We need a hall tree for narrow hallways: a bench to sit on while you pull your boots off, with shoe storage inside, somewhere to hang coats above it and a place for hats on top. It's for families in small houses who buy by mail order. White, with a country-cottage look. We'd sell about 6,000 a year at around £199, so it has to leave the shop for £80 or less, packed.

It should be no more than 1.1 m wide and 2 m high, and stick out no more than 450 mm from the wall, including an 18 mm skirting board. The seat should be 370 to 460 mm high and take a 100 kg adult, who will also lean back (call it 200 N). I want at least 80 litres for shoes, room for four people's coats at 4 kg a place, 900 mm coats hanging clear of the seat, and 5 kg of hats and gloves. Opening the storage should take no more than 30 N, and it mustn't slam on fingers. Children will pull on the coats, so it mustn't topple at 200 N forwards in all. Expect wet boots and mopped floors.

It ships flat: no piece longer than 1.55 m or wider than 450 mm, and 45 kg at most, for two people to carry. Buyers build it with hand screwdrivers; they may have a drill, but mustn't have to drill the furniture. We're a panel-furniture shop with no metalwork or plastics moulding, and there's no money for press tools or moulds.

---

**What the carton does to the layout**

The loads are modest except for the seat: 1000 N anywhere on it, including a knee on the front edge. Then come a 200 N lean against the back, 200 N forwards at the coats, 40 N a coat place and 50 N on top. The carton shapes the layout just as much.

The obvious tree has two sides running from floor to shelf. From the chest floor to the shelf that is 1705 mm, too long for the 1.55 m limit. So I split it at the seat: a complete chest below, and upper sides 1383 mm long that stand on the chest ends. The back has the same trouble with width. One sheet across the 938 mm between the sides can't ship, so I make a frame with a centre stile and two columns of thin grooved sheet, each sheet 377 mm wide. The grooves also give the cottage look.

For storage I weigh a drawer against a lift-up seat. A drawer needs a pair of runners and its own box of boards. A lid needs hinges and one support, so the £80 favours the lid.

The same cost aim picks the material. Solid pine needs jointing and knot sealing, and plywood costs more. MDF routs cleanly and takes white paint. I use 16 mm for everything except the grooved sheets, which are 5 mm, and one 15 mm cam system throughout.

**A lid that is also the seat**

The lid is T-shaped: 934 mm wide between the upper sides, then 972 mm wide ahead of them, where its ears cover the chest ends. A plain lid between raised ends would open past upright. The ears give a seat as wide as the front, and let me put finger gaps in the ends as well as the front. The gaps are 25 mm high, and they air the shoes.

The ears must pass the sides as the lid turns. The hinge pin is 54 mm from the rear, and the foot of each side is an arc of 140 mm about it. The ears start at 143 mm. Above the foot, the side's front edge stands 70 mm ahead of the pin, so the ears would touch at acos(70/143), about 61°. The support stops the lid at 59°, with just under 4 mm left. I accept that limited opening.

The lid weighs about 3.6 kg with its centre 158 mm from the pin, so the front edge lifts with 3.6 × 9.81 × 158/312 = 18 N. A gas strut tends to drive a lid to one end of its travel. I buy a spring support with a friction brake, which holds the lid where it is left.

A sitter near the back would load the hinges, which have 2.3 mm pins and 12 mm screws. So a post stands under both leaves of each of the three hinges. If one front leaf took all 1000 N, the post would see 1000/(16 × 23) = 2.7 MPa.

At the front, the rail under the lid has only 27 mm of height left below its finger gaps. Alone over the 874 mm opening it would see over 100 MPa from 1000 N at the middle, and it would break. Posts glued behind the lands between the gaps carry that load to the bottom rail. With a single land and post in the middle, the lid would bridge 396 mm over each gap. With 1000 N at midspan and 150 mm of its depth sharing, that would be 99 N m over 6,400 mm³, or 15 MPa. MDF this thick is only sure of about 20 MPa, which is too close for someone who drops onto the edge. So there are three lands, each with its post, and four gaps of 170 mm. Over one of these the lid sees 42.5 N m, or under 7 MPa. Three rubber bumpers sit 0.7 mm proud of their pockets; a sitter presses them flush and the lid bears on the rail.

The lid's rear edge still bridges 350 mm from one hinge post to the next. With 1000 N midway, the same sum gives 87.5 N m, or 14 MPa, which is also too close. Before release, the chest back needs two more posts, one midway between each pair of hinges and level with the rim, so that the lid bears on them. They cut the span to 167 mm and the stress to under 7 MPa. The lid's rear corners also overhang the outer posts by 93 mm, where 1000 N gives 93 N m, or nearly 15 MPa. Each chest end needs a bearer there, clear of the lid support. The model has neither the two posts nor the bearers yet.

**Coats, leaning and toppling**

Five double hooks sit 165 mm apart on a 90 mm rail. Each is a bought zinc casting, fixed from behind by two M4 screws so that no heads show. The lower prong holds a coat loop at about 1,460 mm, some 1,045 mm above the seat.

A leaning sitter loads the long centre stile, 90 × 16 mm and 956 mm long. With 200 N at 330 mm above the seat I get 38 N m over 3,840 mm³, or 10 MPa. That is safe, but the stile bows about 25 mm if nothing stops it. The wall does, 6 mm behind at the closest and 22 mm with an 18 mm skirting. Four dowels tie the lower rail to the hinge strip so that its foot can't push back. A sitter to one side leans on a 5 mm sheet instead, 3.8 mm thick at its grooves and 362 mm wide between stiles. I still have to work out its strength, and thicken or back it if it falls short.

Free-standing, 37 kg acting about 0.25 m behind the front glides balances only some 60 N at hook height. A deeper base would help, but the depth limit won't let it reach 200 N. So two slotted steel brackets tie the shelf to the wall. At 200 N each takes (200 × 1.49 − 91)/1.8/2, about 58 N. Their slots allow for the skirting.

**Making it in batches**

At 6,000 a year, in batches of a few hundred, CNC routing and boring need no special tools. The lid, hinge strip, chest ends, sides and notched rail are routed, so inside corners keep a cutter radius. Rails and stiles are sized, slotted or rebated for the thin sheets and bored. The chest front is glued at the factory round its grooved sheet, because a buyer can't square a glued frame; at 972 × 322 mm it still packs flat. Every board is sprayed white, with most exposed edges eased to 1.5 mm. Hooks, hinges, lid support, brackets, cams, bolts, dowels, screws, bumpers and glides are all bought.

The plinth stands on six plastic glides, knocked in at the factory, that hold the MDF 3 mm off a mopped floor.

**Building it with a screwdriver**

1. Screw the hinge posts to the chest back, then join the ends to it, and the front to the ends, with cams and dowels.
2. Screw the floor on from below and lock the plinth under it. Stand the chest up.
3. Fit hinges, strip and support to the lid, screw the strip down, then fix the support to the left end with the lid raised.
4. Build the back: rails, centre stiles, sheets, outer stiles, sides, shelf, hooks.
5. Put four long bolts and the dowels into the top of the chest, lower the back onto them and lock four cams just above the seat.
6. Fix the brackets to the wall, push the unit in under them and screw them to the shelf.

**Against the brief**

- Width 996 mm, height about 1,800 mm over the bracket screws, 396 mm from the wall with the skirting: met.
- Seat height 414 mm: met.
- Storage 938 × 330 × 322 mm less the posts, about 98 litres: met.
- Seat load, 1000 N: as drawn, the lid has too little margin at its rear edge between the hinges and at its rear corners; the other stresses above look safe; to be tested.
- Lean, 200 N: not shown for the sheets; the stile is to be tested. The bowing will be felt, and I trade it for a slim stile.
- Five coat places and 900 mm coats clear of the seat: met. 40 N a hook and 50 N on the shelf: to be tested.
- Opening force: 18 N at the front edge for the lid alone, and 24 N at the middle of the end gaps, 231 mm from the pins. The brake may add no more than 12 N at the front or 6 N at the ends, so that and the no-slam hold are to be tested.
- Toppling at 200 N: relies on the brackets and the buyer's wall; to be tested. Without them the unit fails this.
- Longest piece 1,383 mm, widest 378 mm: met.
- Mass: about 47 litres of MDF at 750 kg/m³ is 35 kg, or 37 with fittings, which leaves 8 kg for packing: met.
- Hand screwdrivers, and no drilling of the furniture: met. The two wall plugs need a drill, which some buyers lack, so the listing must say so.
- Wet floor: the glides lift the boards clear of a mopped film, but paint is all that protects the chest floor from wet boots; to be tested. If it swells, it needs moisture-resistant MDF or a loose tray.
- £80: not costed; boards, spraying, fittings and packing must be priced before release. One board material, one cam size, a lid instead of a drawer and catalogue fittings serve it.

Other weak spots: the lid stops at 59°, so its front edge still hangs about 170 mm ahead of the pins and tall boots go in at a slant. Cam bolts have only 11 mm of thread in 16 mm board. Some floor and strip screws are covered by later boards, so taking it apart has to follow the build in reverse.

design.py (build123d, millimetres) builds the pieces and their assembly, and ends with product, the parts list, where each made piece names the folder of its shop programs. Its other words: bodies: what moves as one, the first standing still; joins: how the copies of a body hold; joints: a tree, each at 0 in the pose drawn; holds_by: the pair that keeps a setting, or hand, or load; stops: copies that meet at the end of a range; loops: pins that close a linkage; order: each copy with the way it comes from, and how far; show: about six seconds of the product at work; carries: the load of its use; yearly: how many are made in a year; spec: the ratings, loads, sizes and flows of such a product.

FILE: design.py
"""Hall tree: a flat-pack chest with a lift-up seat, a beadboard back with five hooks, and a shelf."""
from math import acos, degrees, sqrt

from build123d import *


# Boards
T = 16                              # painted MDF
EASE = 1.5                          # radius on the edges that show
CORNER_R = 5                        # routed inside corners
HANDS = LEFT, RIGHT = -1, 1

# Plinth and chest; y = 0 is the back, the front is at -y
HEIGHT, FRONT_W, CHEST_W, CHEST_D, SEAT_H = 1797, 972, 970, 366, 414
PLINTH_H, PLINTH_IN, LEDGE = 60, 2, 12
GLIDE_D, GLIDE_H, GLIDE_XS = 14, 3, (-464, 0, 464)      # under the plinth
STEM_HOLE, STEM_L = 5, 10           # a glide's stem stands 0.1 over its hole
BACK_IN = 4                         # the backs stand in from the sides' rear edges
BASE_W, BASE_D = FRONT_W + 2 * LEDGE, CHEST_D + LEDGE
PLINTH_W, PLINTH_D, PLINTH_BOARD = BASE_W - 2 * PLINTH_IN, BASE_D - 2 * PLINTH_IN, PLINTH_H - GLIDE_H
FLOOR_Z, RIM_Z = PLINTH_H + T, SEAT_H - T
WALL_H, INNER_W, END_D = RIM_Z - FLOOR_Z, CHEST_W - 2 * T, CHEST_D - T
FRONT_RAIL, FRONT_STILE, FRONT_FIELD_H = 50, 49, 220
FRONT_FIELD_W = FRONT_W - 2 * FRONT_STILE
FRONT_FIELD_Z = FLOOR_Z + FRONT_RAIL + FRONT_FIELD_H / 2
NOTCH_RAIL = WALL_H - FRONT_RAIL - FRONT_FIELD_H
NOTCH_H, NOTCH_W, NOTCH_LAND, END_NOTCH_Y = 25, 170, 56, 220
NOTCH_PITCH = NOTCH_W + NOTCH_LAND
END_FIELD_IN, END_FIELD_DEEP = 56, 3
FRONT_POST_W, FRONT_POST_L = 50, WALL_H - 10      # behind the lands between the notches, clear of lid and base
FRONT_POST_XS = (-NOTCH_PITCH, 0, NOTCH_PITCH)

# Beadboard
BEAD_T, LAP = 5, 7.5                # thickness, and lap behind the frame
GROOVE_PITCH, GROOVE_DEEP = 52, 1.2
FRONT_GROOVES, BACK_GROOVES = 16, 6
SLOT_W, SLOT_DEEP, SLOT_LIP = 5.6, 8, 4     # in the back frame
REBATE_W, REBATE_R = 8, 6                   # behind the front frame

# Lid
PIVOT_Y, PIVOT_Z = -54, SEAT_H - 0.5
HINGE_GAP, SIDE_GAP, EAR_GAP = 1.5, 2, 3
HINGE_XS, HINGE_L, KNUCKLE_R, PIN_D = (-366, 0, 366), 48, 2.2, 2.4
LEAF_T, LEAF_BACK, LEAF_W, LEAF_HOLE_X, LEAF_HOLE_Y = 1.5, 2.4, 24, 14, 16
POST_D, POST_H = 64, WALL_H - LEAF_T        # a post stands under both leaves of each hinge
BUMPER_D, BUMPER_H, BUMPER_XS = 8, 2.2, (-455, 0, 455)
POCKET_D, POCKET_DEEP = 10, 1.5             # a sitter presses the bumpers flush into these, and the lid bears on the rail
LID_OPEN = 59                               # the support stops the lid while its ears are still 4 clear of the sides

# Sides, back frame and shelf
SIDE_D, FOOT_R, BRACKET_D, BRACKET_R, BRACKET_DROP = 124, 140, 200, 100, 33
SHELF_W, SHELF_D = 980, 204
TOP_Z, FRAME_Z = HEIGHT - T, SEAT_H + 1
STILE_W, CENTRE_W = 62, 90
TOP_RAIL, HOOK_RAIL, LOWER_RAIL, HOOK_RAIL_Z = 81, 90, 62, 1478
RAIL_L = INNER_W - 2 * STILE_W
FIELD_W, FIELD_X = (RAIL_L - CENTRE_W) / 2, (RAIL_L + CENTRE_W) / 4
RAIL_ZS = FRAME_Z + LOWER_RAIL / 2, HOOK_RAIL_Z, TOP_Z - TOP_RAIL / 2
LONG_FIELD = FRAME_Z + LOWER_RAIL, HOOK_RAIL_Z - HOOK_RAIL / 2
SHORT_FIELD = HOOK_RAIL_Z + HOOK_RAIL / 2, TOP_Z - TOP_RAIL

# Hook, a bought zinc die casting
HOOKS, HOOK_PITCH, HOOK_Z = 5, 165, 1486
PLATE_W, PLATE_H, PLATE_R, PLATE_T = 32, 54, 14, 3
PRONG_D, PRONG_Z, UPPER_BALL, LOWER_BALL = 7, 4.5, 14, 12
RIB_FOOT, RIB_TOP, TIP_L, NECK_L = -15, 8, 14, 9            # straight lengths of the prongs
BOWL, NECK, HORN = (13, 150), (10, 75), (50, 45)            # radius and angle of their bends, from below
BOSS_D, BOSS_H, BOSS_YS, HOOK_SCREW = 8, 8, (-12, 12), (4, 16)       # two tapped bosses, screwed from behind the rail

# Lid support, a bought unit on the left end; points are (y, z) with the lid shut
FOOT_H, FOOT_T, FOOT_ASIDE, FOOT_HOLE = 12, 2.5, 12, 15
BODY_L, ARM_L, ARM_W, ARM_T, RIVET_D = 100, 75, 12, 3, 5
SUPPORT_X, CHEST_PIN, LID_PIN = FOOT_H - INNER_W / 2, Vector(-200, 340), Vector(-170, RIM_Z - FOOT_H)

# Wall brackets, bought; each lies on the shelf and turns down behind it
ANGLE_X, ANGLE_W, ANGLE_T, ANGLE_L, ANGLE_DROP = 340, 16, 2, 60, 34
ANGLE_SCREW_YS, SKIRTING, WALL_HOLE_DROP = (-20, -34), 18, 25      # the slot lets the unit stand off by a skirting board
PLUG_D, PLUG_L = 6, 30

# Knock-down fittings, to the trade's 15 mm cam system
CAM_D, CAM_H, CAM_SET, BORE_DEEP = 15, 12.5, 24, 12.7
BOLT_D, SHANK_D, BOLT_HOLE, BOLT_PILOT, BOLT_THREAD, BALL_D, NECK_D = 6, 7, 8, 5, 11, 6.4, 3.4
NUT_D, NUT_H, NUT_SET, TIE_THREAD = 10, 13, 22, 26
PLAY = 0.2                          # cams, nuts and dowels under their painted holes; a dowel's flutes really grip
TIE_SEAT = NUT_SET - (NUT_D - PLAY) / 2
DOWEL_D, DOWEL_L, DOWEL_IN = 6, 35, 12
SHALLOW, DEEP = DOWEL_IN + 0.5, DOWEL_L - DOWEL_IN + 1      # holes for a dowel's two ends
CLEARANCE = {3: 3.2, 3.5: 4, 4: 4.5}
PILOT = {3: 2.1, 3.5: 2.5, 4: 2.8}
SMALL, BOARD_SCREW, WALL_SCREW, PAN = (3, 12), (3.5, 40), (4, 30), (4, 12)      # screws: diameter and length

SYSTEM = 32                         # the boring machine's pitch, between a dowel and its cam or its twin
SIDE_TIE_YS, SHELF_DOWEL_YS, SHELF_SCREW_Y = (-60, -166), (-40, -168), -120
FRONT_CAM_ZS, BACK_CAM_ZS, STILE_CAM_ZS = (-70, 70), (130, 320), (530, 1100, 1660)
FRAME_DOWEL_XS, CENTRE_DOWEL_XS, SEAT_DOWEL_XS = (-12, 5), (-24, 24), (-256, -64, 64, 256)
PLINTH_CAM_XS, PLINTH_DOWEL_XS = ((-400, 0, 400), (0,)), ((-432, 432), (-96, 96))      # along the rails, and along the ends
BASE_SCREW_XS, BASE_SCREW_YS = (-370, -120, 120, 370), (-120, -250)
STRIP_SCREW_XS, POST_SCREW_ZS = (-390, -130, 130, 390), (-80, 80)

X, Y, Z = Vector(1, 0, 0), Vector(0, 1, 0), Vector(0, 0, 1)


def spot(point, way, face=None):
    """A place whose z points along way, and whose x points to face."""
    return Plane(point, x_dir=face, z_dir=way).location


# Where the boards stand. Each is drawn lying flat with its show face up.
FRAME_Y, WALL_X = -BACK_IN - T / 2, CHEST_W / 2 - T / 2
BASE_AT = Pos(0, -BASE_D / 2, PLINTH_H)
PLINTH_RAIL_AT = [spot((0, -BASE_D / 2 + s * (PLINTH_D / 2 - T), PLINTH_H - PLINTH_BOARD / 2), s * Y, -s * X) for s in HANDS]
PLINTH_END_AT = [spot((s * (PLINTH_W / 2 - T), -BASE_D / 2, PLINTH_H - PLINTH_BOARD / 2), s * X, s * Y) for s in HANDS]
END_AT = [spot((s * INNER_W / 2, 0, FLOOR_Z), s * X, s * Y) for s in HANDS]
SIDE_AT = [spot((s * INNER_W / 2, 0, RIM_Z), s * X, s * Y) for s in HANDS]
BACK_AT = spot((0, -BACK_IN, FLOOR_Z + WALL_H / 2), -Y, X)
POST_AT = [spot((x - T / 2, -BACK_IN - T - POST_D / 2, FLOOR_Z + POST_H / 2), X, Y) for x in HINGE_XS]
FRONT_AT = spot((0, -END_D, FRONT_FIELD_Z), -Y, X)
FRONT_POST_AT = [spot((x, -END_D, FLOOR_Z + WALL_H / 2), Y, X) for x in FRONT_POST_XS]
BOTTOM_RAIL_AT = FRONT_AT * Pos(0, -(FRONT_FIELD_H + FRONT_RAIL) / 2)
NOTCH_RAIL_AT = FRONT_AT * Pos(0, (FRONT_FIELD_H + NOTCH_RAIL) / 2)
FRONT_STILE_AT = [FRONT_AT * Rot(Z=a) * Pos(-(FRONT_W - FRONT_STILE) / 2, 0) for a in (0, 180)]
SEAT_AT = Pos(0, PIVOT_Y, RIM_Z)
RAIL_AT = [spot((0, -BACK_IN, z), -Y, X) for z in RAIL_ZS]
STILE_AT = [spot((s * (INNER_W - STILE_W) / 2, -BACK_IN, (FRAME_Z + TOP_Z) / 2), -Y, X) for s in HANDS]
LONG_AT, SHORT_AT = [spot((0, -BACK_IN, sum(field) / 2), -Y, X) for field in (LONG_FIELD, SHORT_FIELD)]
BEAD_AT = [Pos(s * FIELD_X, 0, SLOT_LIP + (SLOT_W - BEAD_T) / 2) for s in HANDS]
SHELF_AT = Pos(0, -SHELF_D / 2, TOP_Z)
HINGE_AT = [Pos(x, PIVOT_Y, PIVOT_Z) for x in HINGE_XS]
HOOK_AT = [spot(((i - HOOKS // 2) * HOOK_PITCH, -BACK_IN - T, HOOK_Z), -Y, X) for i in range(HOOKS)]
BUMPER_AT = [Pos(x, POCKET_D - CHEST_D, RIM_Z + POCKET_DEEP) for x in BUMPER_XS]
GLIDE_AT = [at * spot((x, -PLINTH_BOARD / 2, T / 2), -Y) for at in PLINTH_RAIL_AT for x in GLIDE_XS]
ANGLE_AT = [Pos(s * ANGLE_X, 0, HEIGHT) for s in HANDS]
FOOT_AT, ANCHOR_AT = spot((SUPPORT_X, LID_PIN.X, LID_PIN.Y), -Z, -X), spot((SUPPORT_X, CHEST_PIN.X, CHEST_PIN.Y), X, Y)

# Joints. Each lies on the joint face: z runs into the board that has the cam
# or the deep dowel hole, and x toward the face from which cam and nut go in.
CAM_AT, NUT_AT = [Pos(T / 2, 0, z) * Rot(Y=90) for z in (CAM_SET, -NUT_SET)]
PLINTH_CAMS, BASE_DOWELS = [[at * spot((x, PLINTH_BOARD / 2, T / 2), -Y, -Z)
                             for boards, xs in zip((PLINTH_RAIL_AT, PLINTH_END_AT), places) for at in boards for x in xs]
                            for places in (PLINTH_CAM_XS, PLINTH_DOWEL_XS)]
FRONT_CAMS = [spot((s * WALL_X, -END_D, FRONT_FIELD_Z + z), Y, -s * X) for s in HANDS for z in FRONT_CAM_ZS]
BACK_CAMS = [spot((s * INNER_W / 2, FRAME_Y, z), -s * X, Y) for s in HANDS for z in BACK_CAM_ZS]
STILE_CAMS = [spot((s * INNER_W / 2, FRAME_Y, z), -s * X, Y) for s in HANDS for z in STILE_CAM_ZS]
SHELF_CAMS = [spot((s * FIELD_X, FRAME_Y, TOP_Z), -Z, Y) for s in HANDS]
SIDE_TIES = [spot((s * WALL_X, y, RIM_Z), Z, -s * X) for s in HANDS for y in SIDE_TIE_YS]
RAIL_TIES = [spot((s * RAIL_L / 2, FRAME_Y, z), -s * X, Y) for s in HANDS for z in RAIL_ZS]
BOLTS, TIES = FRONT_CAMS + BACK_CAMS + STILE_CAMS + SHELF_CAMS + PLINTH_CAMS, SIDE_TIES + RAIL_TIES

PLINTH_DOWELS = [at * Pos(s * (PLINTH_D / 2 - T), up * SYSTEM / 2, T / 2) * Rot(Y=-s * 90)
                 for at in PLINTH_END_AT for s in HANDS for up in HANDS]
FRAME_DOWELS = [at * Pos(x, s * FRONT_FIELD_H / 2, T / 2) * Rot(X=s * 90)
                for at in FRONT_STILE_AT for s in HANDS for x in FRAME_DOWEL_XS]
FRONT_DOWELS = [spot((s * WALL_X, -END_D, FRONT_FIELD_Z), Y) for s in HANDS]
BACK_DOWELS = [Pos(Z=-SYSTEM) * cam for cam in BACK_CAMS]
SIDE_DOWELS = [Pos(Y=SYSTEM) * tie for tie in SIDE_TIES]
SEAT_DOWELS = [spot((x, FRAME_Y, SEAT_H), Z) for x in SEAT_DOWEL_XS]       # hold the backrest's foot against a sitter who leans
STILE_DOWELS = [Pos(Z=-SYSTEM) * cam for cam in STILE_CAMS]
RAIL_DOWELS = [Pos(Z=s * SYSTEM / 2) * tie * Rot(X=180) for tie in RAIL_TIES for s in HANDS]
LONG_DOWELS, SHORT_DOWELS = [[spot((x, FRAME_Y, z), s * Z) for s, z in zip(HANDS, field) for x in CENTRE_DOWEL_XS]
                             for field in (LONG_FIELD, SHORT_FIELD)]
SHELF_DOWELS = [spot((s * WALL_X, y, TOP_Z), -Z) for s in HANDS for y in SHELF_DOWEL_YS]
DOWELS = (PLINTH_DOWELS + BASE_DOWELS + FRAME_DOWELS + FRONT_DOWELS + BACK_DOWELS + SIDE_DOWELS + SEAT_DOWELS
          + STILE_DOWELS + RAIL_DOWELS + LONG_DOWELS + SHORT_DOWELS + SHELF_DOWELS)

# Screws. Each lies at its head, and z points out of the work.
BASE_SCREWS = ([spot((x, y, PLINTH_H), -Z) for y in (FRAME_Y, -END_D - T / 2) for x in BASE_SCREW_XS]
               + [spot((s * WALL_X, y, PLINTH_H), -Z) for s in HANDS for y in BASE_SCREW_YS])
POST_SCREWS = [spot((x, -BACK_IN, FLOOR_Z + POST_H / 2 + z), Y) for x in HINGE_XS for z in POST_SCREW_ZS]
STRIP_SCREWS = [spot((x, FRAME_Y, SEAT_H), Z) for x in STRIP_SCREW_XS]
SHELF_SCREWS = [spot((s * WALL_X, SHELF_SCREW_Y, HEIGHT), Z) for s in HANDS]
BOARD_SCREWS = BASE_SCREWS + POST_SCREWS + STRIP_SCREWS + SHELF_SCREWS
STRIP_LEAF_SCREWS, LID_LEAF_SCREWS = [[spot((x + s * LEAF_HOLE_X, PIVOT_Y + y, RIM_Z - LEAF_T), -Z) for x in HINGE_XS for s in HANDS]
                                      for y in (LEAF_HOLE_Y, -LEAF_HOLE_Y)]
HINGE_SCREWS = STRIP_LEAF_SCREWS + LID_LEAF_SCREWS
HOOK_SCREWS = [at * spot((0, y, -T), -Z) for at in HOOK_AT for y in BOSS_YS]
FOOT_HOLES = [Pos(-FOOT_ASIDE, s * FOOT_HOLE, FOOT_T - FOOT_H) for s in HANDS]
FOOT_SCREWS, ANCHOR_SCREWS = [[at * hole for hole in FOOT_HOLES] for at in (FOOT_AT, ANCHOR_AT)]
ANGLE_SCREWS = [at * Pos(0, y, ANGLE_T) for at in ANGLE_AT for y in ANGLE_SCREW_YS]
PAN_SCREWS = FOOT_SCREWS + ANCHOR_SCREWS + ANGLE_SCREWS
WALL_HOLE = spot((0, 0, -WALL_HOLE_DROP), -Y)
WALL_SCREWS = [at * WALL_HOLE for at in ANGLE_AT]


def support_pose(lid_angle):
    """The support's knee, and the directions of its body and arm."""
    pivot = Vector(PIVOT_Y, PIVOT_Z)
    pin = pivot + (LID_PIN - pivot).rotate(Axis.Z, -lid_angle)
    reach = pin - CHEST_PIN
    spread = degrees(acos((BODY_L**2 + reach.length**2 - ARM_L**2) / (2 * BODY_L * reach.length)))
    body = reach.normalized().rotate(Axis.Z, -spread)
    knee = CHEST_PIN + body * BODY_L
    return knee, body, (pin - knee).normalized()


KNEE, BODY_WAY, ARM_WAY = support_pose(0)
SHUT_BEND, OPEN_BEND = [Vector.get_angle(*support_pose(a)[1:]) for a in (0, LID_OPEN)]
KNEE_TRAVEL = SHUT_BEND - OPEN_BEND
BODY_AT = spot((SUPPORT_X, CHEST_PIN.X, CHEST_PIN.Y), X, (0, BODY_WAY.X, BODY_WAY.Y))
ARM_AT = spot((SUPPORT_X, KNEE.X, KNEE.Y), X, (0, ARM_WAY.X, ARM_WAY.Y))


# Features that the boards share. "at" is where the board stands.
def ease(part, both=False):
    """Round the edges of the show face, or of both faces."""
    flats = part.faces().sort_by(Axis.Z)
    fillet(flats[-1].edges() + (flats[0].edges() if both else []), EASE)


def holes(at, joints, d, depth, shift=Pos()):
    with Locations(*[at.inverse() * joint * shift for joint in joints]):
        Hole(d / 2, depth)


def cam_holes(at, joints):
    holes(at, joints, CAM_D, BORE_DEEP, CAM_AT)
    holes(at, joints, BOLT_HOLE, CAM_SET - 4)


def nut_holes(at, joints):
    holes(at, joints, NUT_D, NUT_H + PLAY, NUT_AT)
    holes(at, joints, BOLT_HOLE, TIE_THREAD + 2)


def screw_holes(at, screws, size):
    with Locations(*[at.inverse() * screw for screw in screws]):
        CounterSinkHole(CLEARANCE[size[0]] / 2, size[0], size[1], counter_sink_angle=90)


def pilots(at, screws, size):
    holes(at, screws, PILOT[size[0]], size[1] + 0.5)


def slots(length, *edges):
    """Slots for the beadboard, right along the edges that lie at these places."""
    with Locations(*[edge * Pos(Z=SLOT_LIP + SLOT_W / 2) for edge in edges]):
        Box(length, 2 * SLOT_DEEP, SLOT_W, mode=Mode.SUBTRACT)


def rebate(length, edge):
    """A rebate for the front beadboard, from behind; it stops in the cutter's run-out."""
    with BuildSketch() as cut:
        with Locations(edge * Pos(0, REBATE_R - REBATE_W)):
            SlotCenterToCenter(length + 2 * LAP, 2 * REBATE_R)
    extrude(cut.sketch, BEAD_T, mode=Mode.SUBTRACT)


def blank(length, width, both=False):
    """A rectangular board with eased edges."""
    with BuildPart() as board:
        with BuildSketch():
            Rectangle(length, width)
        extrude(amount=T)
        ease(board, both)
    return board.part


# Plinth and chest
def make_base():
    with BuildPart() as base:
        add(blank(BASE_W, BASE_D, both=True))
        screw_holes(BASE_AT, BASE_SCREWS, BOARD_SCREW)
        holes(BASE_AT, PLINTH_CAMS, BOLT_PILOT, SHALLOW)
        holes(BASE_AT, BASE_DOWELS, DOWEL_D, SHALLOW)
    return base.part


def make_plinth_rail():
    with BuildPart() as rail:
        add(blank(PLINTH_W, PLINTH_BOARD))
        holes(PLINTH_RAIL_AT[0], PLINTH_DOWELS, DOWEL_D, SHALLOW)
        holes(PLINTH_RAIL_AT[0], BASE_DOWELS, DOWEL_D, DEEP)
        cam_holes(PLINTH_RAIL_AT[0], PLINTH_CAMS)
        holes(PLINTH_RAIL_AT[0], GLIDE_AT, STEM_HOLE, STEM_L + 1)
    return rail.part


def make_plinth_end():
    with BuildPart() as end:
        add(blank(PLINTH_D - 2 * T, PLINTH_BOARD))
        holes(PLINTH_END_AT[0], PLINTH_DOWELS + BASE_DOWELS, DOWEL_D, DEEP)
        cam_holes(PLINTH_END_AT[0], PLINTH_CAMS)
    return end.part


def chest_end():
    at = END_AT[0]
    with BuildPart() as end:
        with BuildSketch():
            Rectangle(END_D, WALL_H, align=Align.MIN)
            with Locations((END_D, WALL_H)):
                SlotOverall(2 * (END_D - END_NOTCH_Y), 2 * NOTCH_H, mode=Mode.SUBTRACT)
        extrude(amount=T)
        ease(end, both=True)
        with BuildSketch(Plane.XY.offset(T)):       # sunk field, routed from the solid with round corners
            with Locations((END_D / 2, FRONT_FIELD_Z - FLOOR_Z)):
                RectangleRounded(END_D - 2 * END_FIELD_IN, FRONT_FIELD_H, CORNER_R)
        extrude(amount=-END_FIELD_DEEP, mode=Mode.SUBTRACT)
        cam_holes(at, FRONT_CAMS)
        nut_holes(at, SIDE_TIES)
        holes(at, BACK_CAMS, BOLT_PILOT, SHALLOW)
        holes(at, BACK_DOWELS + SIDE_DOWELS, DOWEL_D, SHALLOW)
        holes(at, FRONT_DOWELS, DOWEL_D, DEEP)
        pilots(at, BASE_SCREWS, BOARD_SCREW)
    return end.part


def make_left_end():
    with BuildPart() as end:
        add(chest_end())
        pilots(END_AT[0], ANCHOR_SCREWS, PAN)
    return end.part


def make_right_end():
    return mirror(chest_end(), Plane.YZ)


def make_chest_back():
    with BuildPart() as back:
        Box(INNER_W, WALL_H, T, align=(Align.CENTER, Align.CENTER, Align.MIN))
        cam_holes(BACK_AT, BACK_CAMS)
        holes(BACK_AT, BACK_DOWELS, DOWEL_D, DEEP)
        screw_holes(BACK_AT, POST_SCREWS, BOARD_SCREW)
        pilots(BACK_AT, BASE_SCREWS + STRIP_SCREWS, BOARD_SCREW)
    return back.part


def make_seat_post():       # the hinge's leaves bear on it, so that a sitter's weight passes by their pin and screws
    with BuildPart() as post:
        Box(POST_D, POST_H, T, align=(Align.CENTER, Align.CENTER, Align.MIN))
        for turn in (0, 180):       # bored in both edges, so that it fits either way round
            pilots(POST_AT[0] * Rot(Z=turn), POST_SCREWS, BOARD_SCREW)
    return post.part


def make_front_post():      # glued across both rails: it takes a sitter on the front edge past the beadboard
    return blank(FRONT_POST_W, FRONT_POST_L)

def make_notched_rail():
    with BuildPart() as rail:
        with BuildSketch():
            Rectangle(FRONT_W, NOTCH_RAIL)
            with Locations(*[(i * NOTCH_PITCH / 2, NOTCH_RAIL / 2) for i in (-3, -1, 1, 3)]):
                SlotOverall(NOTCH_W, 2 * NOTCH_H, mode=Mode.SUBTRACT)
        extrude(amount=T)
        ease(rail, both=True)
        rebate(FRONT_FIELD_W, Pos(0, -NOTCH_RAIL / 2) * Rot(Z=180))
        holes(NOTCH_RAIL_AT, FRAME_DOWELS, DOWEL_D, SHALLOW)
    return rail.part


def make_bottom_rail():
    with BuildPart() as rail:
        add(blank(FRONT_W, FRONT_RAIL))
        rebate(FRONT_FIELD_W, Pos(0, FRONT_RAIL / 2))
        holes(BOTTOM_RAIL_AT, FRAME_DOWELS, DOWEL_D, SHALLOW)
        pilots(BOTTOM_RAIL_AT, BASE_SCREWS, BOARD_SCREW)
    return rail.part

def make_front_stile():
    at = FRONT_STILE_AT[0]
    with BuildPart() as stile:
        add(blank(FRONT_STILE, FRONT_FIELD_H))
        rebate(FRONT_FIELD_H, Pos(FRONT_STILE / 2, 0) * Rot(Z=-90))
        holes(at, FRAME_DOWELS, DOWEL_D, DEEP)
        holes(at, FRONT_DOWELS, DOWEL_D, SHALLOW)
        holes(at, FRONT_CAMS, BOLT_PILOT, SHALLOW)
    return stile.part


def beadboard(width, height, grooves):
    """A thin panel with V-grooves, for a field of this size."""
    with BuildPart() as panel:
        Box(width + 2 * LAP, height + 2 * LAP, BEAD_T, align=(Align.CENTER, Align.CENTER, Align.MIN))
        with BuildSketch(Plane.XZ):
            with Locations((0, BEAD_T)), GridLocations(GROOVE_PITCH, 0, grooves, 1):
                RegularPolygon(GROOVE_DEEP, 4)
        extrude(amount=height, both=True, mode=Mode.SUBTRACT)
    return panel.part


def make_front_beadboard():
    return beadboard(FRONT_FIELD_W, FRONT_FIELD_H, FRONT_GROOVES)


# Seat; both boards have their origin under the hinge line
def hinge_notches(s):
    with Locations(*[(x, s * (LEAF_BACK - CORNER_R)) for x in HINGE_XS]):
        SlotCenterToCenter(HINGE_L, 2 * CORNER_R, mode=Mode.SUBTRACT)


def make_hinge_strip():
    with BuildPart() as strip:
        with BuildSketch():
            with Locations((0, HINGE_GAP / 2)):
                Rectangle(INNER_W - SIDE_GAP, -PIVOT_Y - HINGE_GAP / 2, align=(Align.CENTER, Align.MIN))
            hinge_notches(1)
        extrude(amount=T)
        screw_holes(SEAT_AT, STRIP_SCREWS, BOARD_SCREW)
        pilots(SEAT_AT, STRIP_LEAF_SCREWS, SMALL)
        holes(SEAT_AT, SEAT_DOWELS, DOWEL_D, SHALLOW)
    return strip.part


def make_lid():
    ear, depth = FOOT_R + EAR_GAP, CHEST_D + PIVOT_Y
    with BuildPart() as lid:
        with BuildSketch() as outline:
            with Locations((0, -depth)):
                Rectangle(INNER_W - 2 * SIDE_GAP, depth - HINGE_GAP / 2, align=(Align.CENTER, Align.MIN))
                Rectangle(FRONT_W, depth - ear, align=(Align.CENTER, Align.MIN))
            fillet(outline.vertices().group_by(Axis.Y)[1].sort_by(Axis.X)[1:3], CORNER_R)
            hinge_notches(-1)
        extrude(amount=T)
        ease(lid, both=True)
        pilots(SEAT_AT, LID_LEAF_SCREWS, SMALL)
        pilots(SEAT_AT, FOOT_SCREWS, PAN)
        holes(SEAT_AT, BUMPER_AT, POCKET_D, POCKET_DEEP, Pos(Z=-POCKET_DEEP) * Rot(X=180))
    return lid.part


# Sides, back and shelf
def make_left_side():
    at, top, hinge = SIDE_AT[0], TOP_Z - RIM_Z, Vector(-PIVOT_Y, PIVOT_Z - RIM_Z)
    foot = hinge + (FOOT_R, 0)          # the foot is an arc about the hinge, so the lid's ears pass it
    low_knee = SIDE_D, hinge.Y + sqrt(FOOT_R**2 - (SIDE_D - hinge.X) ** 2)
    bracket = BRACKET_D, top - BRACKET_DROP
    high_knee = SIDE_D, bracket[1] - sqrt(BRACKET_R**2 - (BRACKET_R - BRACKET_D + SIDE_D) ** 2)
    with BuildPart() as side:
        with BuildSketch() as outline:
            with BuildLine():
                Polyline(bracket, (BRACKET_D, top), (0, top), (0, 0), (foot.X, 0), foot)
                RadiusArc(foot, low_knee, -FOOT_R)
                Line(low_knee, high_knee)
                RadiusArc(high_knee, bracket, -BRACKET_R)
            make_face()
            fillet(outline.vertices().group_by(Axis.X)[1], CORNER_R)
        extrude(amount=T, dir=Z)
        ease(side, both=True)
        cam_holes(at, SIDE_TIES)
        holes(at, STILE_CAMS, BOLT_PILOT, SHALLOW)
        holes(at, STILE_DOWELS, DOWEL_D, SHALLOW)
        holes(at, SIDE_DOWELS + SHELF_DOWELS, DOWEL_D, DEEP)
        pilots(at, SHELF_SCREWS, BOARD_SCREW)
    return side.part


def make_right_side():
    return mirror(make_left_side(), Plane.YZ)


def make_left_stile():
    at = STILE_AT[0]
    with BuildPart() as stile:
        add(blank(STILE_W, TOP_Z - FRAME_Z))
        slots(TOP_Z - FRAME_Z, Pos(STILE_W / 2, 0) * Rot(Z=90))
        cam_holes(at, STILE_CAMS)
        nut_holes(at, RAIL_TIES)
        holes(at, STILE_DOWELS + RAIL_DOWELS, DOWEL_D, DEEP)
    return stile.part


def make_right_stile():
    return mirror(make_left_stile(), Plane.YZ)


def back_rail(at, width, *slotted):
    with BuildPart() as rail:
        add(blank(RAIL_L, width))
        slots(RAIL_L, *[Pos(0, s * width / 2) for s in slotted])
        cam_holes(at, RAIL_TIES)
        holes(at, RAIL_DOWELS, DOWEL_D, SHALLOW)
        holes(at, SEAT_DOWELS + LONG_DOWELS + SHORT_DOWELS, DOWEL_D, DEEP)
    return rail.part


def make_lower_rail():
    return back_rail(RAIL_AT[0], LOWER_RAIL, 1)


def make_hook_rail():
    with BuildPart() as rail:
        add(back_rail(RAIL_AT[1], HOOK_RAIL, -1, 1))
        holes(RAIL_AT[1], HOOK_SCREWS, CLEARANCE[HOOK_SCREW[0]], T)
        holes(RAIL_AT[1], HOOK_SCREWS, BOSS_D + 0.5, BOSS_H + 0.5, Pos(Z=-T) * Rot(X=180))
    return rail.part


def make_top_rail():
    with BuildPart() as rail:
        add(back_rail(RAIL_AT[2], TOP_RAIL, -1))
        cam_holes(RAIL_AT[2], SHELF_CAMS)
    return rail.part


def centre_stile(at, field, dowels):
    with BuildPart() as stile:
        add(blank(CENTRE_W, field[1] - field[0]))
        slots(field[1] - field[0], *[Pos(s * CENTRE_W / 2, 0) * Rot(Z=90) for s in HANDS])
        holes(at, dowels, DOWEL_D, SHALLOW)
    return stile.part


def make_long_centre_stile():
    return centre_stile(LONG_AT, LONG_FIELD, LONG_DOWELS)


def make_short_centre_stile():
    return centre_stile(SHORT_AT, SHORT_FIELD, SHORT_DOWELS)


def make_long_beadboard():
    return beadboard(FIELD_W, LONG_FIELD[1] - LONG_FIELD[0], BACK_GROOVES)


def make_short_beadboard():
    return beadboard(FIELD_W, SHORT_FIELD[1] - SHORT_FIELD[0], BACK_GROOVES)


def make_shelf():
    with BuildPart() as shelf:
        add(blank(SHELF_W, SHELF_D, both=True))
        holes(SHELF_AT, SHELF_DOWELS, DOWEL_D, SHALLOW)
        holes(SHELF_AT, SHELF_CAMS, BOLT_PILOT, SHALLOW)
        screw_holes(SHELF_AT, SHELF_SCREWS, BOARD_SCREW)
        pilots(SHELF_AT, ANGLE_SCREWS, PAN)
    return shelf.part


# Bought fittings, modelled simply
def prong_line():
    """The prongs' centre line from the lower tip to the upper; -x is away from the plate."""
    heading = Y.rotate(Axis.Z, -BOWL[1])
    start = Vector(-BOWL[0], RIB_FOOT) + (X * BOWL[0]).rotate(Axis.Z, -BOWL[1])
    with BuildLine() as line:
        Line(start - heading * TIP_L, start)
        bowl = JernArc(start, heading, *BOWL)
        rib = Line(bowl @ 1, (0, RIB_TOP))
        neck = JernArc(rib @ 1, Y, *NECK)
        run = PolarLine(neck @ 1, NECK_L, direction=neck % 1)
        horn = JernArc(run @ 1, run % 1, HORN[0], -HORN[1])
        PolarLine(horn @ 1, TIP_L, direction=horn % 1)
    return line.wire()


def make_hook():
    line = spot((0, 0, PRONG_Z), X, -Z) * prong_line()
    with BuildPart() as hook:
        with BuildSketch():
            RectangleRounded(PLATE_W, PLATE_H, PLATE_R)
        extrude(amount=PLATE_T)
        ease(hook)
        with BuildSketch(Plane(line @ 0, z_dir=line % 0)):
            Circle(PRONG_D / 2)
        sweep(path=line)
        for tip, d in enumerate((LOWER_BALL, UPPER_BALL)):
            with Locations(spot(line @ tip, line % tip)):
                Sphere(d / 2)
        with Locations(*[spot((0, y, -BOSS_H), -Z) for y in BOSS_YS]):
            Cylinder(BOSS_D / 2, BOSS_H, align=(Align.CENTER, Align.CENTER, Align.MAX))
            Hole(HOOK_SCREW[0] / 2, BOSS_H + PLATE_T / 2)
    return hook.part


def hinge_leaf(s):
    """Cranked leaf: it lies under the board, and only its knuckle shows. The fixed one has the pin."""
    under, knuckle = RIM_Z - PIVOT_Z, HINGE_L / 3
    with BuildPart() as leaf:
        with BuildSketch(Plane.YZ):
            Polygon(*[(s * y, z) for y, z in ((LEAF_BACK, 0), (LEAF_BACK - LEAF_T, 0), (LEAF_BACK - LEAF_T, under - LEAF_T),
                                              (LEAF_W, under - LEAF_T), (LEAF_W, under), (LEAF_BACK, under))[::s]], align=None)
            Circle(KNUCKLE_R)
        extrude(amount=HINGE_L / 2, both=True)
        with Locations(*[(x, 0) for x in ([0] if s > 0 else [-knuckle, knuckle])]):
            Box(knuckle + 0.2, LEAF_W, 2 * KNUCKLE_R + 0.6, mode=Mode.SUBTRACT)
        if s > 0:
            Cylinder(PIN_D / 2 - 0.05, HINGE_L, rotation=(0, 90, 0))
        else:
            Cylinder(PIN_D / 2, HINGE_L, rotation=(0, 90, 0), mode=Mode.SUBTRACT)
        screw_holes(HINGE_AT[0], HINGE_SCREWS, SMALL)
    return leaf.part


def make_fixed_leaf():
    return hinge_leaf(1)


def make_moving_leaf():
    return hinge_leaf(-1)


def foot_plate():
    with BuildPart() as plate:
        with BuildSketch(Plane.XY.offset(-FOOT_H)):
            with Locations((-FOOT_ASIDE / 2, 0)):
                RectangleRounded(FOOT_ASIDE + 14, 2 * FOOT_HOLE + 14, 7)
        extrude(amount=FOOT_T)
        holes(Pos(), FOOT_HOLES, CLEARANCE[PAN[0]], FOOT_T)
    return plate.part


def make_support_foot():        # under the lid
    with BuildPart() as foot:
        add(foot_plate())
        with BuildSketch(*[Plane.YZ.offset(s * (ARM_T + FOOT_T + 0.2) / 2) for s in HANDS]):
            Circle(ARM_W / 2)
            Rectangle(ARM_W, FOOT_H, align=(Align.CENTER, Align.MAX))
        extrude(amount=FOOT_T / 2, both=True)
        Cylinder(RIVET_D / 2 - 0.05, ARM_T + 3 * FOOT_T, rotation=(0, 90, 0))
    return foot.part


def make_support_anchor():      # on the chest's end
    with BuildPart() as anchor:
        add(foot_plate())
        with Locations((0, 0, -FOOT_H)):
            Cylinder(ARM_W / 2, FOOT_H + ARM_T, align=(Align.CENTER, Align.CENTER, Align.MIN))
        with BuildSketch():
            Circle(ARM_W / 2)
            Circle(RIVET_D / 2 - 0.05, mode=Mode.SUBTRACT)
        extrude(amount=ARM_T / 2 + 0.1, both=True, mode=Mode.SUBTRACT)
    return anchor.part


def make_support_body():
    """Holds the spring and the brake, both undrawn. Its nose meets the arm short of dead centre, and is the lid's stop."""
    with BuildPart() as case:
        with BuildSketch():
            with Locations((14, 0)):
                RectangleRounded(BODY_L + 4, 18, 3, align=(Align.MIN, Align.CENTER))
        extrude(amount=7, both=True)
        with BuildSketch():
            SlotCenterPoint((ARM_W, 0), (0, 0), ARM_W)
            Circle(RIVET_D / 2, mode=Mode.SUBTRACT)
        extrude(amount=ARM_T / 2, both=True)
        with BuildSketch():
            with Locations(Pos(BODY_L, 0) * Rot(Z=OPEN_BEND) * Pos(0, -ARM_W / 2)):
                Rectangle(50, 30, align=(Align.CENTER, Align.MIN))
            with Locations((BODY_L, 0)):
                Circle(ARM_W / 2 + 0.5)
                Circle(RIVET_D / 2 - 0.05, mode=Mode.SUBTRACT)
        extrude(amount=ARM_T / 2 + 0.1, both=True, mode=Mode.SUBTRACT)
    return case.part


def make_support_arm():
    with BuildPart() as arm:
        with BuildSketch():
            SlotCenterPoint((ARM_L / 2, 0), (0, 0), ARM_W)
            with Locations((0, 0), (ARM_L, 0)):
                Circle(RIVET_D / 2, mode=Mode.SUBTRACT)
        extrude(amount=ARM_T / 2, both=True)
    return arm.part


def make_cam():     # its seat is really an eccentric that draws the bolt tight and stays by friction
    """Drawn locked. Turned half round, its open side lifts off the bolt's head."""
    with BuildPart() as cam:
        Cylinder((CAM_D - PLAY) / 2, CAM_H, align=(Align.CENTER, Align.CENTER, Align.MAX))
        Box(9, 1.2, 4, mode=Mode.SUBTRACT)
        with Locations((0, 0, -T / 2)):
            Sphere(BALL_D / 2, mode=Mode.SUBTRACT)
            Cylinder(BALL_D / 2, CAM_H, align=(Align.CENTER, Align.CENTER, Align.MAX), mode=Mode.SUBTRACT)
        way = NECK_D + 0.2
        with Locations((0, way / 2, (way - T) / 2)):
            Box(CAM_D, CAM_D, way, align=(Align.CENTER, Align.MAX, Align.MAX), mode=Mode.SUBTRACT)
            Box(CAM_D, way, CAM_H, align=Align.MAX, mode=Mode.SUBTRACT)
    return cam.part


def bolt(seat, thread):
    """Screwed home, its shoulder seats and sets the head at the cam's centre."""
    shank = CAM_SET - CAM_D / 2 - 0.5
    with BuildPart() as pin:
        with BuildSketch(Plane.XZ):
            Polygon((0, -thread), (BOLT_D / 2, -thread), (BOLT_D / 2, -seat), (SHANK_D / 2, -seat), (SHANK_D / 2, shank),
                    (NECK_D / 2, shank), (NECK_D / 2, CAM_SET), (0, CAM_SET), align=None)
        revolve(axis=Axis.Z)
        with Locations((0, 0, CAM_SET)):
            Sphere(BALL_D / 2, arc_size2=15, align=None)
            Box(BALL_D, 1, 2, mode=Mode.SUBTRACT)
    return pin.part


def make_cam_bolt():        # seats on the board
    return bolt(0, BOLT_THREAD)


def make_tie_bolt():        # seats on its barrel nut
    return bolt(TIE_SEAT, TIE_THREAD)


def make_barrel_nut():
    with BuildPart() as nut:
        Cylinder((NUT_D - PLAY) / 2, NUT_H, align=(Align.CENTER, Align.CENTER, Align.MAX))
        Box(NUT_D, 1.2, 3, mode=Mode.SUBTRACT)
        with Locations(Pos(Z=-T / 2) * Rot(Y=90)):
            Hole(BOLT_D / 2)
    return nut.part


def make_dowel():
    with BuildPart() as dowel:
        with Locations((0, 0, DOWEL_L / 2 - DOWEL_IN)):
            Cylinder((DOWEL_D - PLAY) / 2, DOWEL_L)
        chamfer(dowel.edges().filter_by(GeomType.CIRCLE), 0.8)
    return dowel.part


def make_screw(size, pan=False):
    d, length = size
    head = [(d / 2, 0), (d, 0), (d, d / 4), (0.7 * d, 0.6 * d), (0, 0.6 * d)] if pan else [(d / 2, -d / 2), (d, 0), (0, 0)]
    with BuildPart() as screw:
        with BuildSketch(Plane.XZ):
            Polygon((0, -length), (0.1, -length), (d / 2, 1.2 * d - length), *head, align=None)
        revolve(axis=Axis.Z)
        with Locations((0, 0, head[-1][1])), PolarLocations(0, 2, 0, 180):
            Box(d, d / 5, d / 2, mode=Mode.SUBTRACT)
    return screw.part


def make_bumper():
    with BuildPart() as bumper:
        Cone(0.42 * BUMPER_D, BUMPER_D / 2, BUMPER_H, align=(Align.CENTER, Align.CENTER, Align.MAX))
    return bumper.part


def make_glide():
    with BuildPart() as glide:
        Cylinder(GLIDE_D / 2, GLIDE_H, align=(Align.CENTER, Align.CENTER, Align.MIN))
        fillet(glide.edges().sort_by(Axis.Z)[-1], 1)
        Cylinder((STEM_HOLE + 0.1) / 2, STEM_L, align=(Align.CENTER, Align.CENTER, Align.MAX))
    return glide.part


def make_wall_bracket():
    near, far = ANGLE_SCREW_YS[0], ANGLE_SCREW_YS[1] - SKIRTING
    with BuildPart() as bracket:
        with BuildSketch(Plane.YZ) as section:
            Polygon((-ANGLE_L, 0), (0, 0), (0, -ANGLE_DROP), (ANGLE_T, -ANGLE_DROP), (ANGLE_T, ANGLE_T), (-ANGLE_L, ANGLE_T), align=None)
            fillet(section.vertices().sort_by(Axis((0, 0, 0), (1, 1, 0)))[-1], ANGLE_T + EASE)
            fillet(section.vertices().sort_by_distance((0, 0, 0))[0], EASE)
        extrude(amount=ANGLE_W / 2, both=True)
        with BuildSketch():
            SlotCenterPoint((0, (near + far) / 2), (0, near), CLEARANCE[PAN[0]])
        extrude(amount=ANGLE_T, mode=Mode.SUBTRACT)
        holes(Pos(), [WALL_HOLE], CLEARANCE[WALL_SCREW[0]], ANGLE_T)
    return bracket.part


def make_wall_plug():
    with BuildPart() as plug:
        Cylinder(PLUG_D / 2, PLUG_L, align=(Align.CENTER, Align.CENTER, Align.MAX))
        Hole(PILOT[WALL_SCREW[0]] / 2)
    return plug.part


def copies(piece, places):
    return [place * piece for place in places]

if __name__ == "__main__":
    assembly = Compound(children=[
        BASE_AT * make_base(),  # Base-1
        *copies(make_plinth_rail(), PLINTH_RAIL_AT),  # Plinth rail
        *copies(make_plinth_end(), PLINTH_END_AT),  # Plinth end
        END_AT[0] * make_left_end(),  # Left end-1
        END_AT[1] * make_right_end(),  # Right end-1
        BACK_AT * make_chest_back(),  # Chest back-1
        *copies(make_seat_post(), POST_AT),  # Seat post
        *copies(make_front_post(), FRONT_POST_AT),  # Front post
        NOTCH_RAIL_AT * make_notched_rail(),  # Notched rail-1
        BOTTOM_RAIL_AT * make_bottom_rail(),  # Bottom rail-1
        *copies(make_front_stile(), FRONT_STILE_AT),  # Front stile
        FRONT_AT * make_front_beadboard(),  # Front beadboard-1
        SEAT_AT * make_hinge_strip(),  # Hinge strip-1
        SEAT_AT * make_lid(),  # Lid-1
        SIDE_AT[0] * make_left_side(),  # Left side-1
        SIDE_AT[1] * make_right_side(),  # Right side-1
        STILE_AT[0] * make_left_stile(),  # Left stile-1
        STILE_AT[1] * make_right_stile(),  # Right stile-1
        RAIL_AT[0] * make_lower_rail(),  # Lower rail-1
        RAIL_AT[1] * make_hook_rail(),  # Hook rail-1
        RAIL_AT[2] * make_top_rail(),  # Top rail-1
        LONG_AT * make_long_centre_stile(),  # Long centre stile-1
        SHORT_AT * make_short_centre_stile(),  # Short centre stile-1
        *copies(make_long_beadboard(), [LONG_AT * at for at in BEAD_AT]),  # Long beadboard
        *copies(make_short_beadboard(), [SHORT_AT * at for at in BEAD_AT]),  # Short beadboard
        SHELF_AT * make_shelf(),  # Shelf-1
        *copies(make_hook(), HOOK_AT),  # Hook
        *copies(make_fixed_leaf(), HINGE_AT),  # Fixed leaf
        *copies(make_moving_leaf(), HINGE_AT),  # Moving leaf
        FOOT_AT * make_support_foot(),  # Support foot-1
        ANCHOR_AT * make_support_anchor(),  # Support anchor-1
        BODY_AT * make_support_body(),  # Support body-1
        ARM_AT * make_support_arm(),  # Support arm-1
        *copies(make_bumper(), BUMPER_AT),  # Bumper
        *copies(make_glide(), GLIDE_AT),  # Glide
        *copies(make_wall_bracket(), ANGLE_AT),  # Wall bracket
        *copies(make_wall_plug(), [at * Pos(Z=-ANGLE_T) for at in WALL_SCREWS]),  # Wall plug
        *copies(make_cam(), [joint * CAM_AT for joint in BOLTS + RAIL_TIES]),  # Cam
        *copies(make_cam(), [joint * CAM_AT for joint in SIDE_TIES]),  # Side cam
        *copies(make_cam_bolt(), BOLTS),  # Cam bolt
        *copies(make_tie_bolt(), TIES),  # Tie bolt
        *copies(make_barrel_nut(), [joint * NUT_AT for joint in TIES]),  # Barrel nut
        *copies(make_dowel(), DOWELS),  # Dowel
        *copies(make_screw(BOARD_SCREW), BOARD_SCREWS),  # Board screw
        *copies(make_screw(SMALL), HINGE_SCREWS),  # Hinge screw
        *copies(make_screw(HOOK_SCREW, pan=True), HOOK_SCREWS),  # Hook screw
        *copies(make_screw(PAN, pan=True), PAN_SCREWS),  # Pan screw
        *copies(make_screw(WALL_SCREW, pan=True), WALL_SCREWS),  # Wall screw
    ])


# Order of assembly: the chest is built on its back and stood on its plinth; seat and back go on from above.
FITTINGS = {"Cam": BOLTS + RAIL_TIES, "Side cam": SIDE_TIES, "Cam bolt": BOLTS, "Tie bolt": TIES, "Barrel nut": TIES,
            "Dowel": DOWELS, "Board screw": BOARD_SCREWS, "Hinge screw": HINGE_SCREWS, "Pan screw": PAN_SCREWS}


def named(kind, joints):
    return [f"{kind}-{FITTINGS[kind].index(joint) + 1}" for joint in joints]


def numbered(kind, count):
    return [f"{kind}-{i + 1}" for i in range(count)]


def on(s, joints):
    return [joint for joint in joints if s * joint.position.X > 0]


def put(names, way=None, travel=60):
    names = [names] if isinstance(names, str) else names
    return {"put": names} if way is None else {"put": names, "from": way, "travel": travel}


def group(name, way, *steps, travel=60):
    return [{"group": name, "steps": list(steps)}, put("@" + name, way, travel)]


def lock(joints, *onward, kind="Cam"):
    """Each cam drops over its bolt's head and takes half a turn."""
    seats = [Plane(joint * CAM_AT) for joint in joints]
    return [{"put": [name], "turn": {"at": seat.origin, "axis": seat.z_dir, "angle": 180}, "path": [seat.z_dir * 30, *onward]}
            for name, seat in zip(named(kind, joints), seats)]


HANDED = (LEFT, "Left"), (RIGHT, "Right")
chest = [
    put("Chest back-1"), put(numbered("Seat post", 3), -Y), put(named("Board screw", POST_SCREWS), Y),
    *[step for s, hand in HANDED for step in group(
        f"{hand} end", s * X, put(f"{hand} end-1"),
        put(named("Cam bolt", on(s, BACK_CAMS)) + named("Dowel", on(s, BACK_DOWELS)) + named("Barrel nut", on(s, SIDE_TIES)), -s * X))],
    *lock(BACK_CAMS),
    *group("front", -Y, put("Bottom rail-1"),
           put(named("Dowel", [j for j in FRAME_DOWELS if j.position.Z < FRONT_FIELD_Z]), Z),
           put(numbered("Front stile", 2), Z),
           put(named("Dowel", [j for j in FRAME_DOWELS if j.position.Z > FRONT_FIELD_Z]), Z),
           put("Notched rail-1", Z), put("Front beadboard-1", Y), put(numbered("Front post", 3), Y),
           put(named("Cam bolt", FRONT_CAMS) + named("Dowel", FRONT_DOWELS), Y)),
    *lock(FRONT_CAMS, Z * WALL_H)]
base = [
    put("Base-1", -Z), put(named("Board screw", BASE_SCREWS), -Z),
    put(named("Cam bolt", PLINTH_CAMS) + named("Dowel", BASE_DOWELS), -Z),
    *group("plinth", -Z, put("Plinth rail-1"),
           put(named("Dowel", [j for j in PLINTH_DOWELS if j.position.Y < -BASE_D / 2]), Y),
           put(numbered("Plinth end", 2), Y),
           put(named("Dowel", [j for j in PLINTH_DOWELS if j.position.Y > -BASE_D / 2]), Y), put("Plinth rail-2", Y),
           put(numbered("Glide", len(GLIDE_AT)), -Z)),
    *lock(PLINTH_CAMS, -Z * PLINTH_H)]
seat = [
    *group("seat", Z, put("Lid-1"), put(numbered("Bumper", 3), -Z), put(numbered("Fixed leaf", 3) + numbered("Moving leaf", 3), -Z),
           put(named("Hinge screw", LID_LEAF_SCREWS), -Z), put("Hinge strip-1", Z), put(named("Hinge screw", STRIP_LEAF_SCREWS), -Z),
           put(["Support foot-1", "Support arm-1", "Support body-1", "Support anchor-1"], -Z),
           put(named("Pan screw", FOOT_SCREWS), -Z, 120), travel=120),
    put(named("Board screw", STRIP_SCREWS), Z),
    *[{"put": named("Pan screw", [screw]), "path": [X * 40, -Y * 80, Z * (RIM_Z - NOTCH_H / 2 - screw.position.Z), -X * 90]}
      for screw in ANCHOR_SCREWS],
    put(named("Tie bolt", SIDE_TIES) + named("Dowel", SIDE_DOWELS + SEAT_DOWELS), Z)]
back = [
    put("Hook rail-1"), put(named("Dowel", LONG_DOWELS[2:]), -Z), put("Long centre stile-1", -Z),
    put(named("Dowel", LONG_DOWELS[:2]), -Z), put("Lower rail-1", -Z),
    put(named("Dowel", SHORT_DOWELS[:2]), Z), put("Short centre stile-1", Z),
    put(named("Dowel", SHORT_DOWELS[2:]), Z), put("Top rail-1", Z),
    *[put([f"Long beadboard-{i}", f"Short beadboard-{i}"], s * X, RAIL_L / 2) for i, s in enumerate(HANDS, 1)],
    *[step for s, hand in HANDED for step in group(
        f"{hand} stile", s * X, put(f"{hand} stile-1"), put(named("Barrel nut", on(s, RAIL_TIES)), Y),
        put(named("Tie bolt", on(s, RAIL_TIES)) + named("Dowel", on(s, RAIL_DOWELS)), -s * X))],
    *lock(RAIL_TIES),
    *[step for s, hand in HANDED for step in group(
        f"{hand} side", s * X, put(f"{hand} side-1"),
        put(named("Cam bolt", on(s, STILE_CAMS)) + named("Dowel", on(s, STILE_DOWELS)), -s * X))],
    *lock(STILE_CAMS),
    *group("shelf", Z, put("Shelf-1"), put(named("Cam bolt", SHELF_CAMS) + named("Dowel", SHELF_DOWELS), -Z)),
    *lock(SHELF_CAMS), put(named("Board screw", SHELF_SCREWS), Z),
    put(numbered("Hook", HOOKS), -Y, SHELF_D), put(numbered("Hook screw", len(HOOK_SCREWS)), Y)]
wall = [        # the brackets go on the wall first, and the unit is pushed in under them
    *[step for i in (1, 2) for step in group(
        f"wall fixing {i}", Y, put(f"Wall plug-{i}"), put(f"Wall bracket-{i}", -Y), put(f"Wall screw-{i}", -Y), travel=90)],
    put(named("Pan screw", ANGLE_SCREWS), Z)]

BOARDS = ["Base", "Plinth rail", "Plinth end", "Left end", "Right end", "Chest back", "Seat post", "Front post",
          "Notched rail", "Bottom rail", "Front stile", "Front beadboard", "Hinge strip", "Lid", "Left side", "Right side",
          "Left stile", "Right stile", "Lower rail", "Hook rail", "Top rail", "Long centre stile",
          "Short centre stile", "Long beadboard", "Short beadboard", "Shelf"]
WHITE = "#f3f2ec paint"
STEEL = {"material": "steel", "finish": "zinc steel"}
CAM = {"bought": "cam housing 15 x 12.5", "material": "zinc"}
HINGE = {"bought": "cranked leaf hinge 48 mm", "material": "steel", "finish": "steel"}
SUPPORT = {"bought": "spring lid support with friction brake, for lids of 4.5 to 7 N m", **STEEL}


def thread(d, pitch, start, end):
    return [{"male": True, "d": d, "pitch": pitch, "from": [0, 0, start], "to": [0, 0, end]}]


product = {
    "name": "Hall tree with lift-top storage bench",
    "yearly": 6000,
    "pieces": {
        **{name: {"folder": name.lower().replace(" ", "_"), "material": "MDF", "finish": WHITE} for name in BOARDS},
        "Hook": {"bought": "die-cast double coat hook, rear fixing 2 x M4", "material": "zinc", "finish": "#5f5e58 paint", "threads": [
            {"male": False, "d": HOOK_SCREW[0], "pitch": 0.7, "from": [0, y, -BOSS_H], "to": [0, y, PLATE_T / 2]} for y in BOSS_YS]},
        "Fixed leaf": HINGE, "Moving leaf": HINGE,
        "Support foot": SUPPORT, "Support anchor": SUPPORT, "Support body": SUPPORT, "Support arm": SUPPORT,
        "Bumper": {"bought": "FOOT 8x2.2"},
        "Glide": {"bought": "knock-in glide 14 x 3 with ribbed stem for a 5 mm hole", "material": "HDPE", "finish": "white plastic"},
        "Wall bracket": {"bought": "slotted anti-tip bracket 60 x 34 x 16 x 2", "material": "steel", "finish": WHITE},
        "Wall plug": {"bought": "nylon wall plug 6 x 30", "material": "PA6", "finish": "grey plastic"},
        "Cam": {**CAM, "finish": "zinc"}, "Side cam": {**CAM, "finish": WHITE},
        "Cam bolt": {"bought": "shouldered cam bolt 6 x 35", **STEEL, "threads": thread(BOLT_D, -2, 0, -BOLT_THREAD)},
        "Tie bolt": {"bought": "shouldered cam bolt M6 x 50", **STEEL, "threads": thread(BOLT_D, 1, -TIE_SEAT, -TIE_THREAD)},
        "Barrel nut": {"bought": "barrel nut M6, 10 x 13", **STEEL, "threads": [
            {"male": False, "d": BOLT_D, "pitch": 1, "from": [-NUT_D / 2, 0, -T / 2], "to": [NUT_D / 2, 0, -T / 2]}]},
        "Dowel": {"bought": "fluted beech dowel 6 x 35", "material": "beech", "finish": "beech"},
        "Board screw": {"bought": "WOOD 3.5x40"},
        "Hinge screw": {"bought": "WOOD 3x12"},
        "Hook screw": {"bought": "ISO7045 M4x16"},
        "Pan screw": {"bought": "pan-head wood screw 4 x 12", **STEEL, "threads": thread(PAN[0], -1.8, 0, -PAN[1])},
        "Wall screw": {"bought": "pan-head wood screw 4 x 30", **STEEL, "threads": thread(WALL_SCREW[0], -1.8, 0, -WALL_SCREW[1])},
    },
    "bodies": {
        "frame": [],
        "lid": ["Lid-1", "Support foot-1", *numbered("Moving leaf", 3), *numbered("Bumper", 3),
                *named("Hinge screw", LID_LEAF_SCREWS), *named("Pan screw", FOOT_SCREWS)],
        "support body": ["Support body-1"],
        "support arm": ["Support arm-1"],
    },
    "joins": [
        *[[stile, rail, "glue"] for stile in numbered("Front stile", 2) for rail in ("Bottom rail-1", "Notched rail-1")],
        *[["Front beadboard-1", member, "glue"] for member in ("Bottom rail-1", "Notched rail-1", *numbered("Front stile", 2))],
        *[[post, member, "glue"] for post in numbered("Front post", 3)
          for member in ("Bottom rail-1", "Front beadboard-1", "Notched rail-1")],
        *[[dowel, member, "glue"] for dowel, at in zip(named("Dowel", FRAME_DOWELS), FRAME_DOWELS)
          for member in (f"Front stile-{1 + (at.position.X > 0)}", "Notched rail-1" if at.position.Z > FRONT_FIELD_Z else "Bottom rail-1")],
        *[[bumper, "Lid-1", "glue"] for bumper in numbered("Bumper", 3)],
        *[[glide, f"Plinth rail-{1 + i // len(GLIDE_XS)}", "press"] for i, glide in enumerate(numbered("Glide", len(GLIDE_AT)))],
    ],
    "joints": [
        {"name": "lid", "type": "hinge", "on": "frame", "moves": "lid", "at": [0, PIVOT_Y, PIVOT_Z], "axis": -X},
        {"name": "support", "type": "hinge", "on": "frame", "moves": "support body", "at": BODY_AT.position, "axis": X},
        {"name": "knee", "type": "hinge", "on": "support body", "moves": "support arm", "at": ARM_AT.position, "axis": -X,
         "range": [0, KNEE_TRAVEL], "holds_by": ["Support body-1", "Support arm-1"]},
    ],
    "loops": [{"between": ["support arm", "lid"], "at": FOOT_AT.position, "axis": X}],
    "stops": [{"joint": "knee", "at": 0, "between": ["Lid-1", "Notched rail-1"]},
              {"joint": "knee", "at": KNEE_TRAVEL, "between": ["Support arm-1", "Support body-1"]}],
    "order": [*chest, *base, *seat, *group("back", Z, *back), *lock(SIDE_TIES, Z * 60, kind="Side cam"), *wall],
    "show": [{"move": {"knee": KNEE_TRAVEL}, "seconds": 2.5}, {"move": {"knee": KNEE_TRAVEL}, "seconds": 1},
             {"move": {"knee": 0}, "seconds": 2.5}],
    "carries": [{"on": ["Lid-1"], "newtons": 1000}, {"on": ["Shelf-1"], "newtons": 50},
                {"on": numbered("Hook", HOOKS), "newtons": 40 * HOOKS}],
    # The floor carries it; the two brackets, screwed into their wall plugs, only keep it from tipping.
    "spec": {"size": [960, 340, 1797], "grams": 36800,
             "loads": [{"on": "Long centre stile-1", "newtons": 200, "way": Y, "at": [0, -BACK_IN - T, SEAT_H + 330]}]},
}
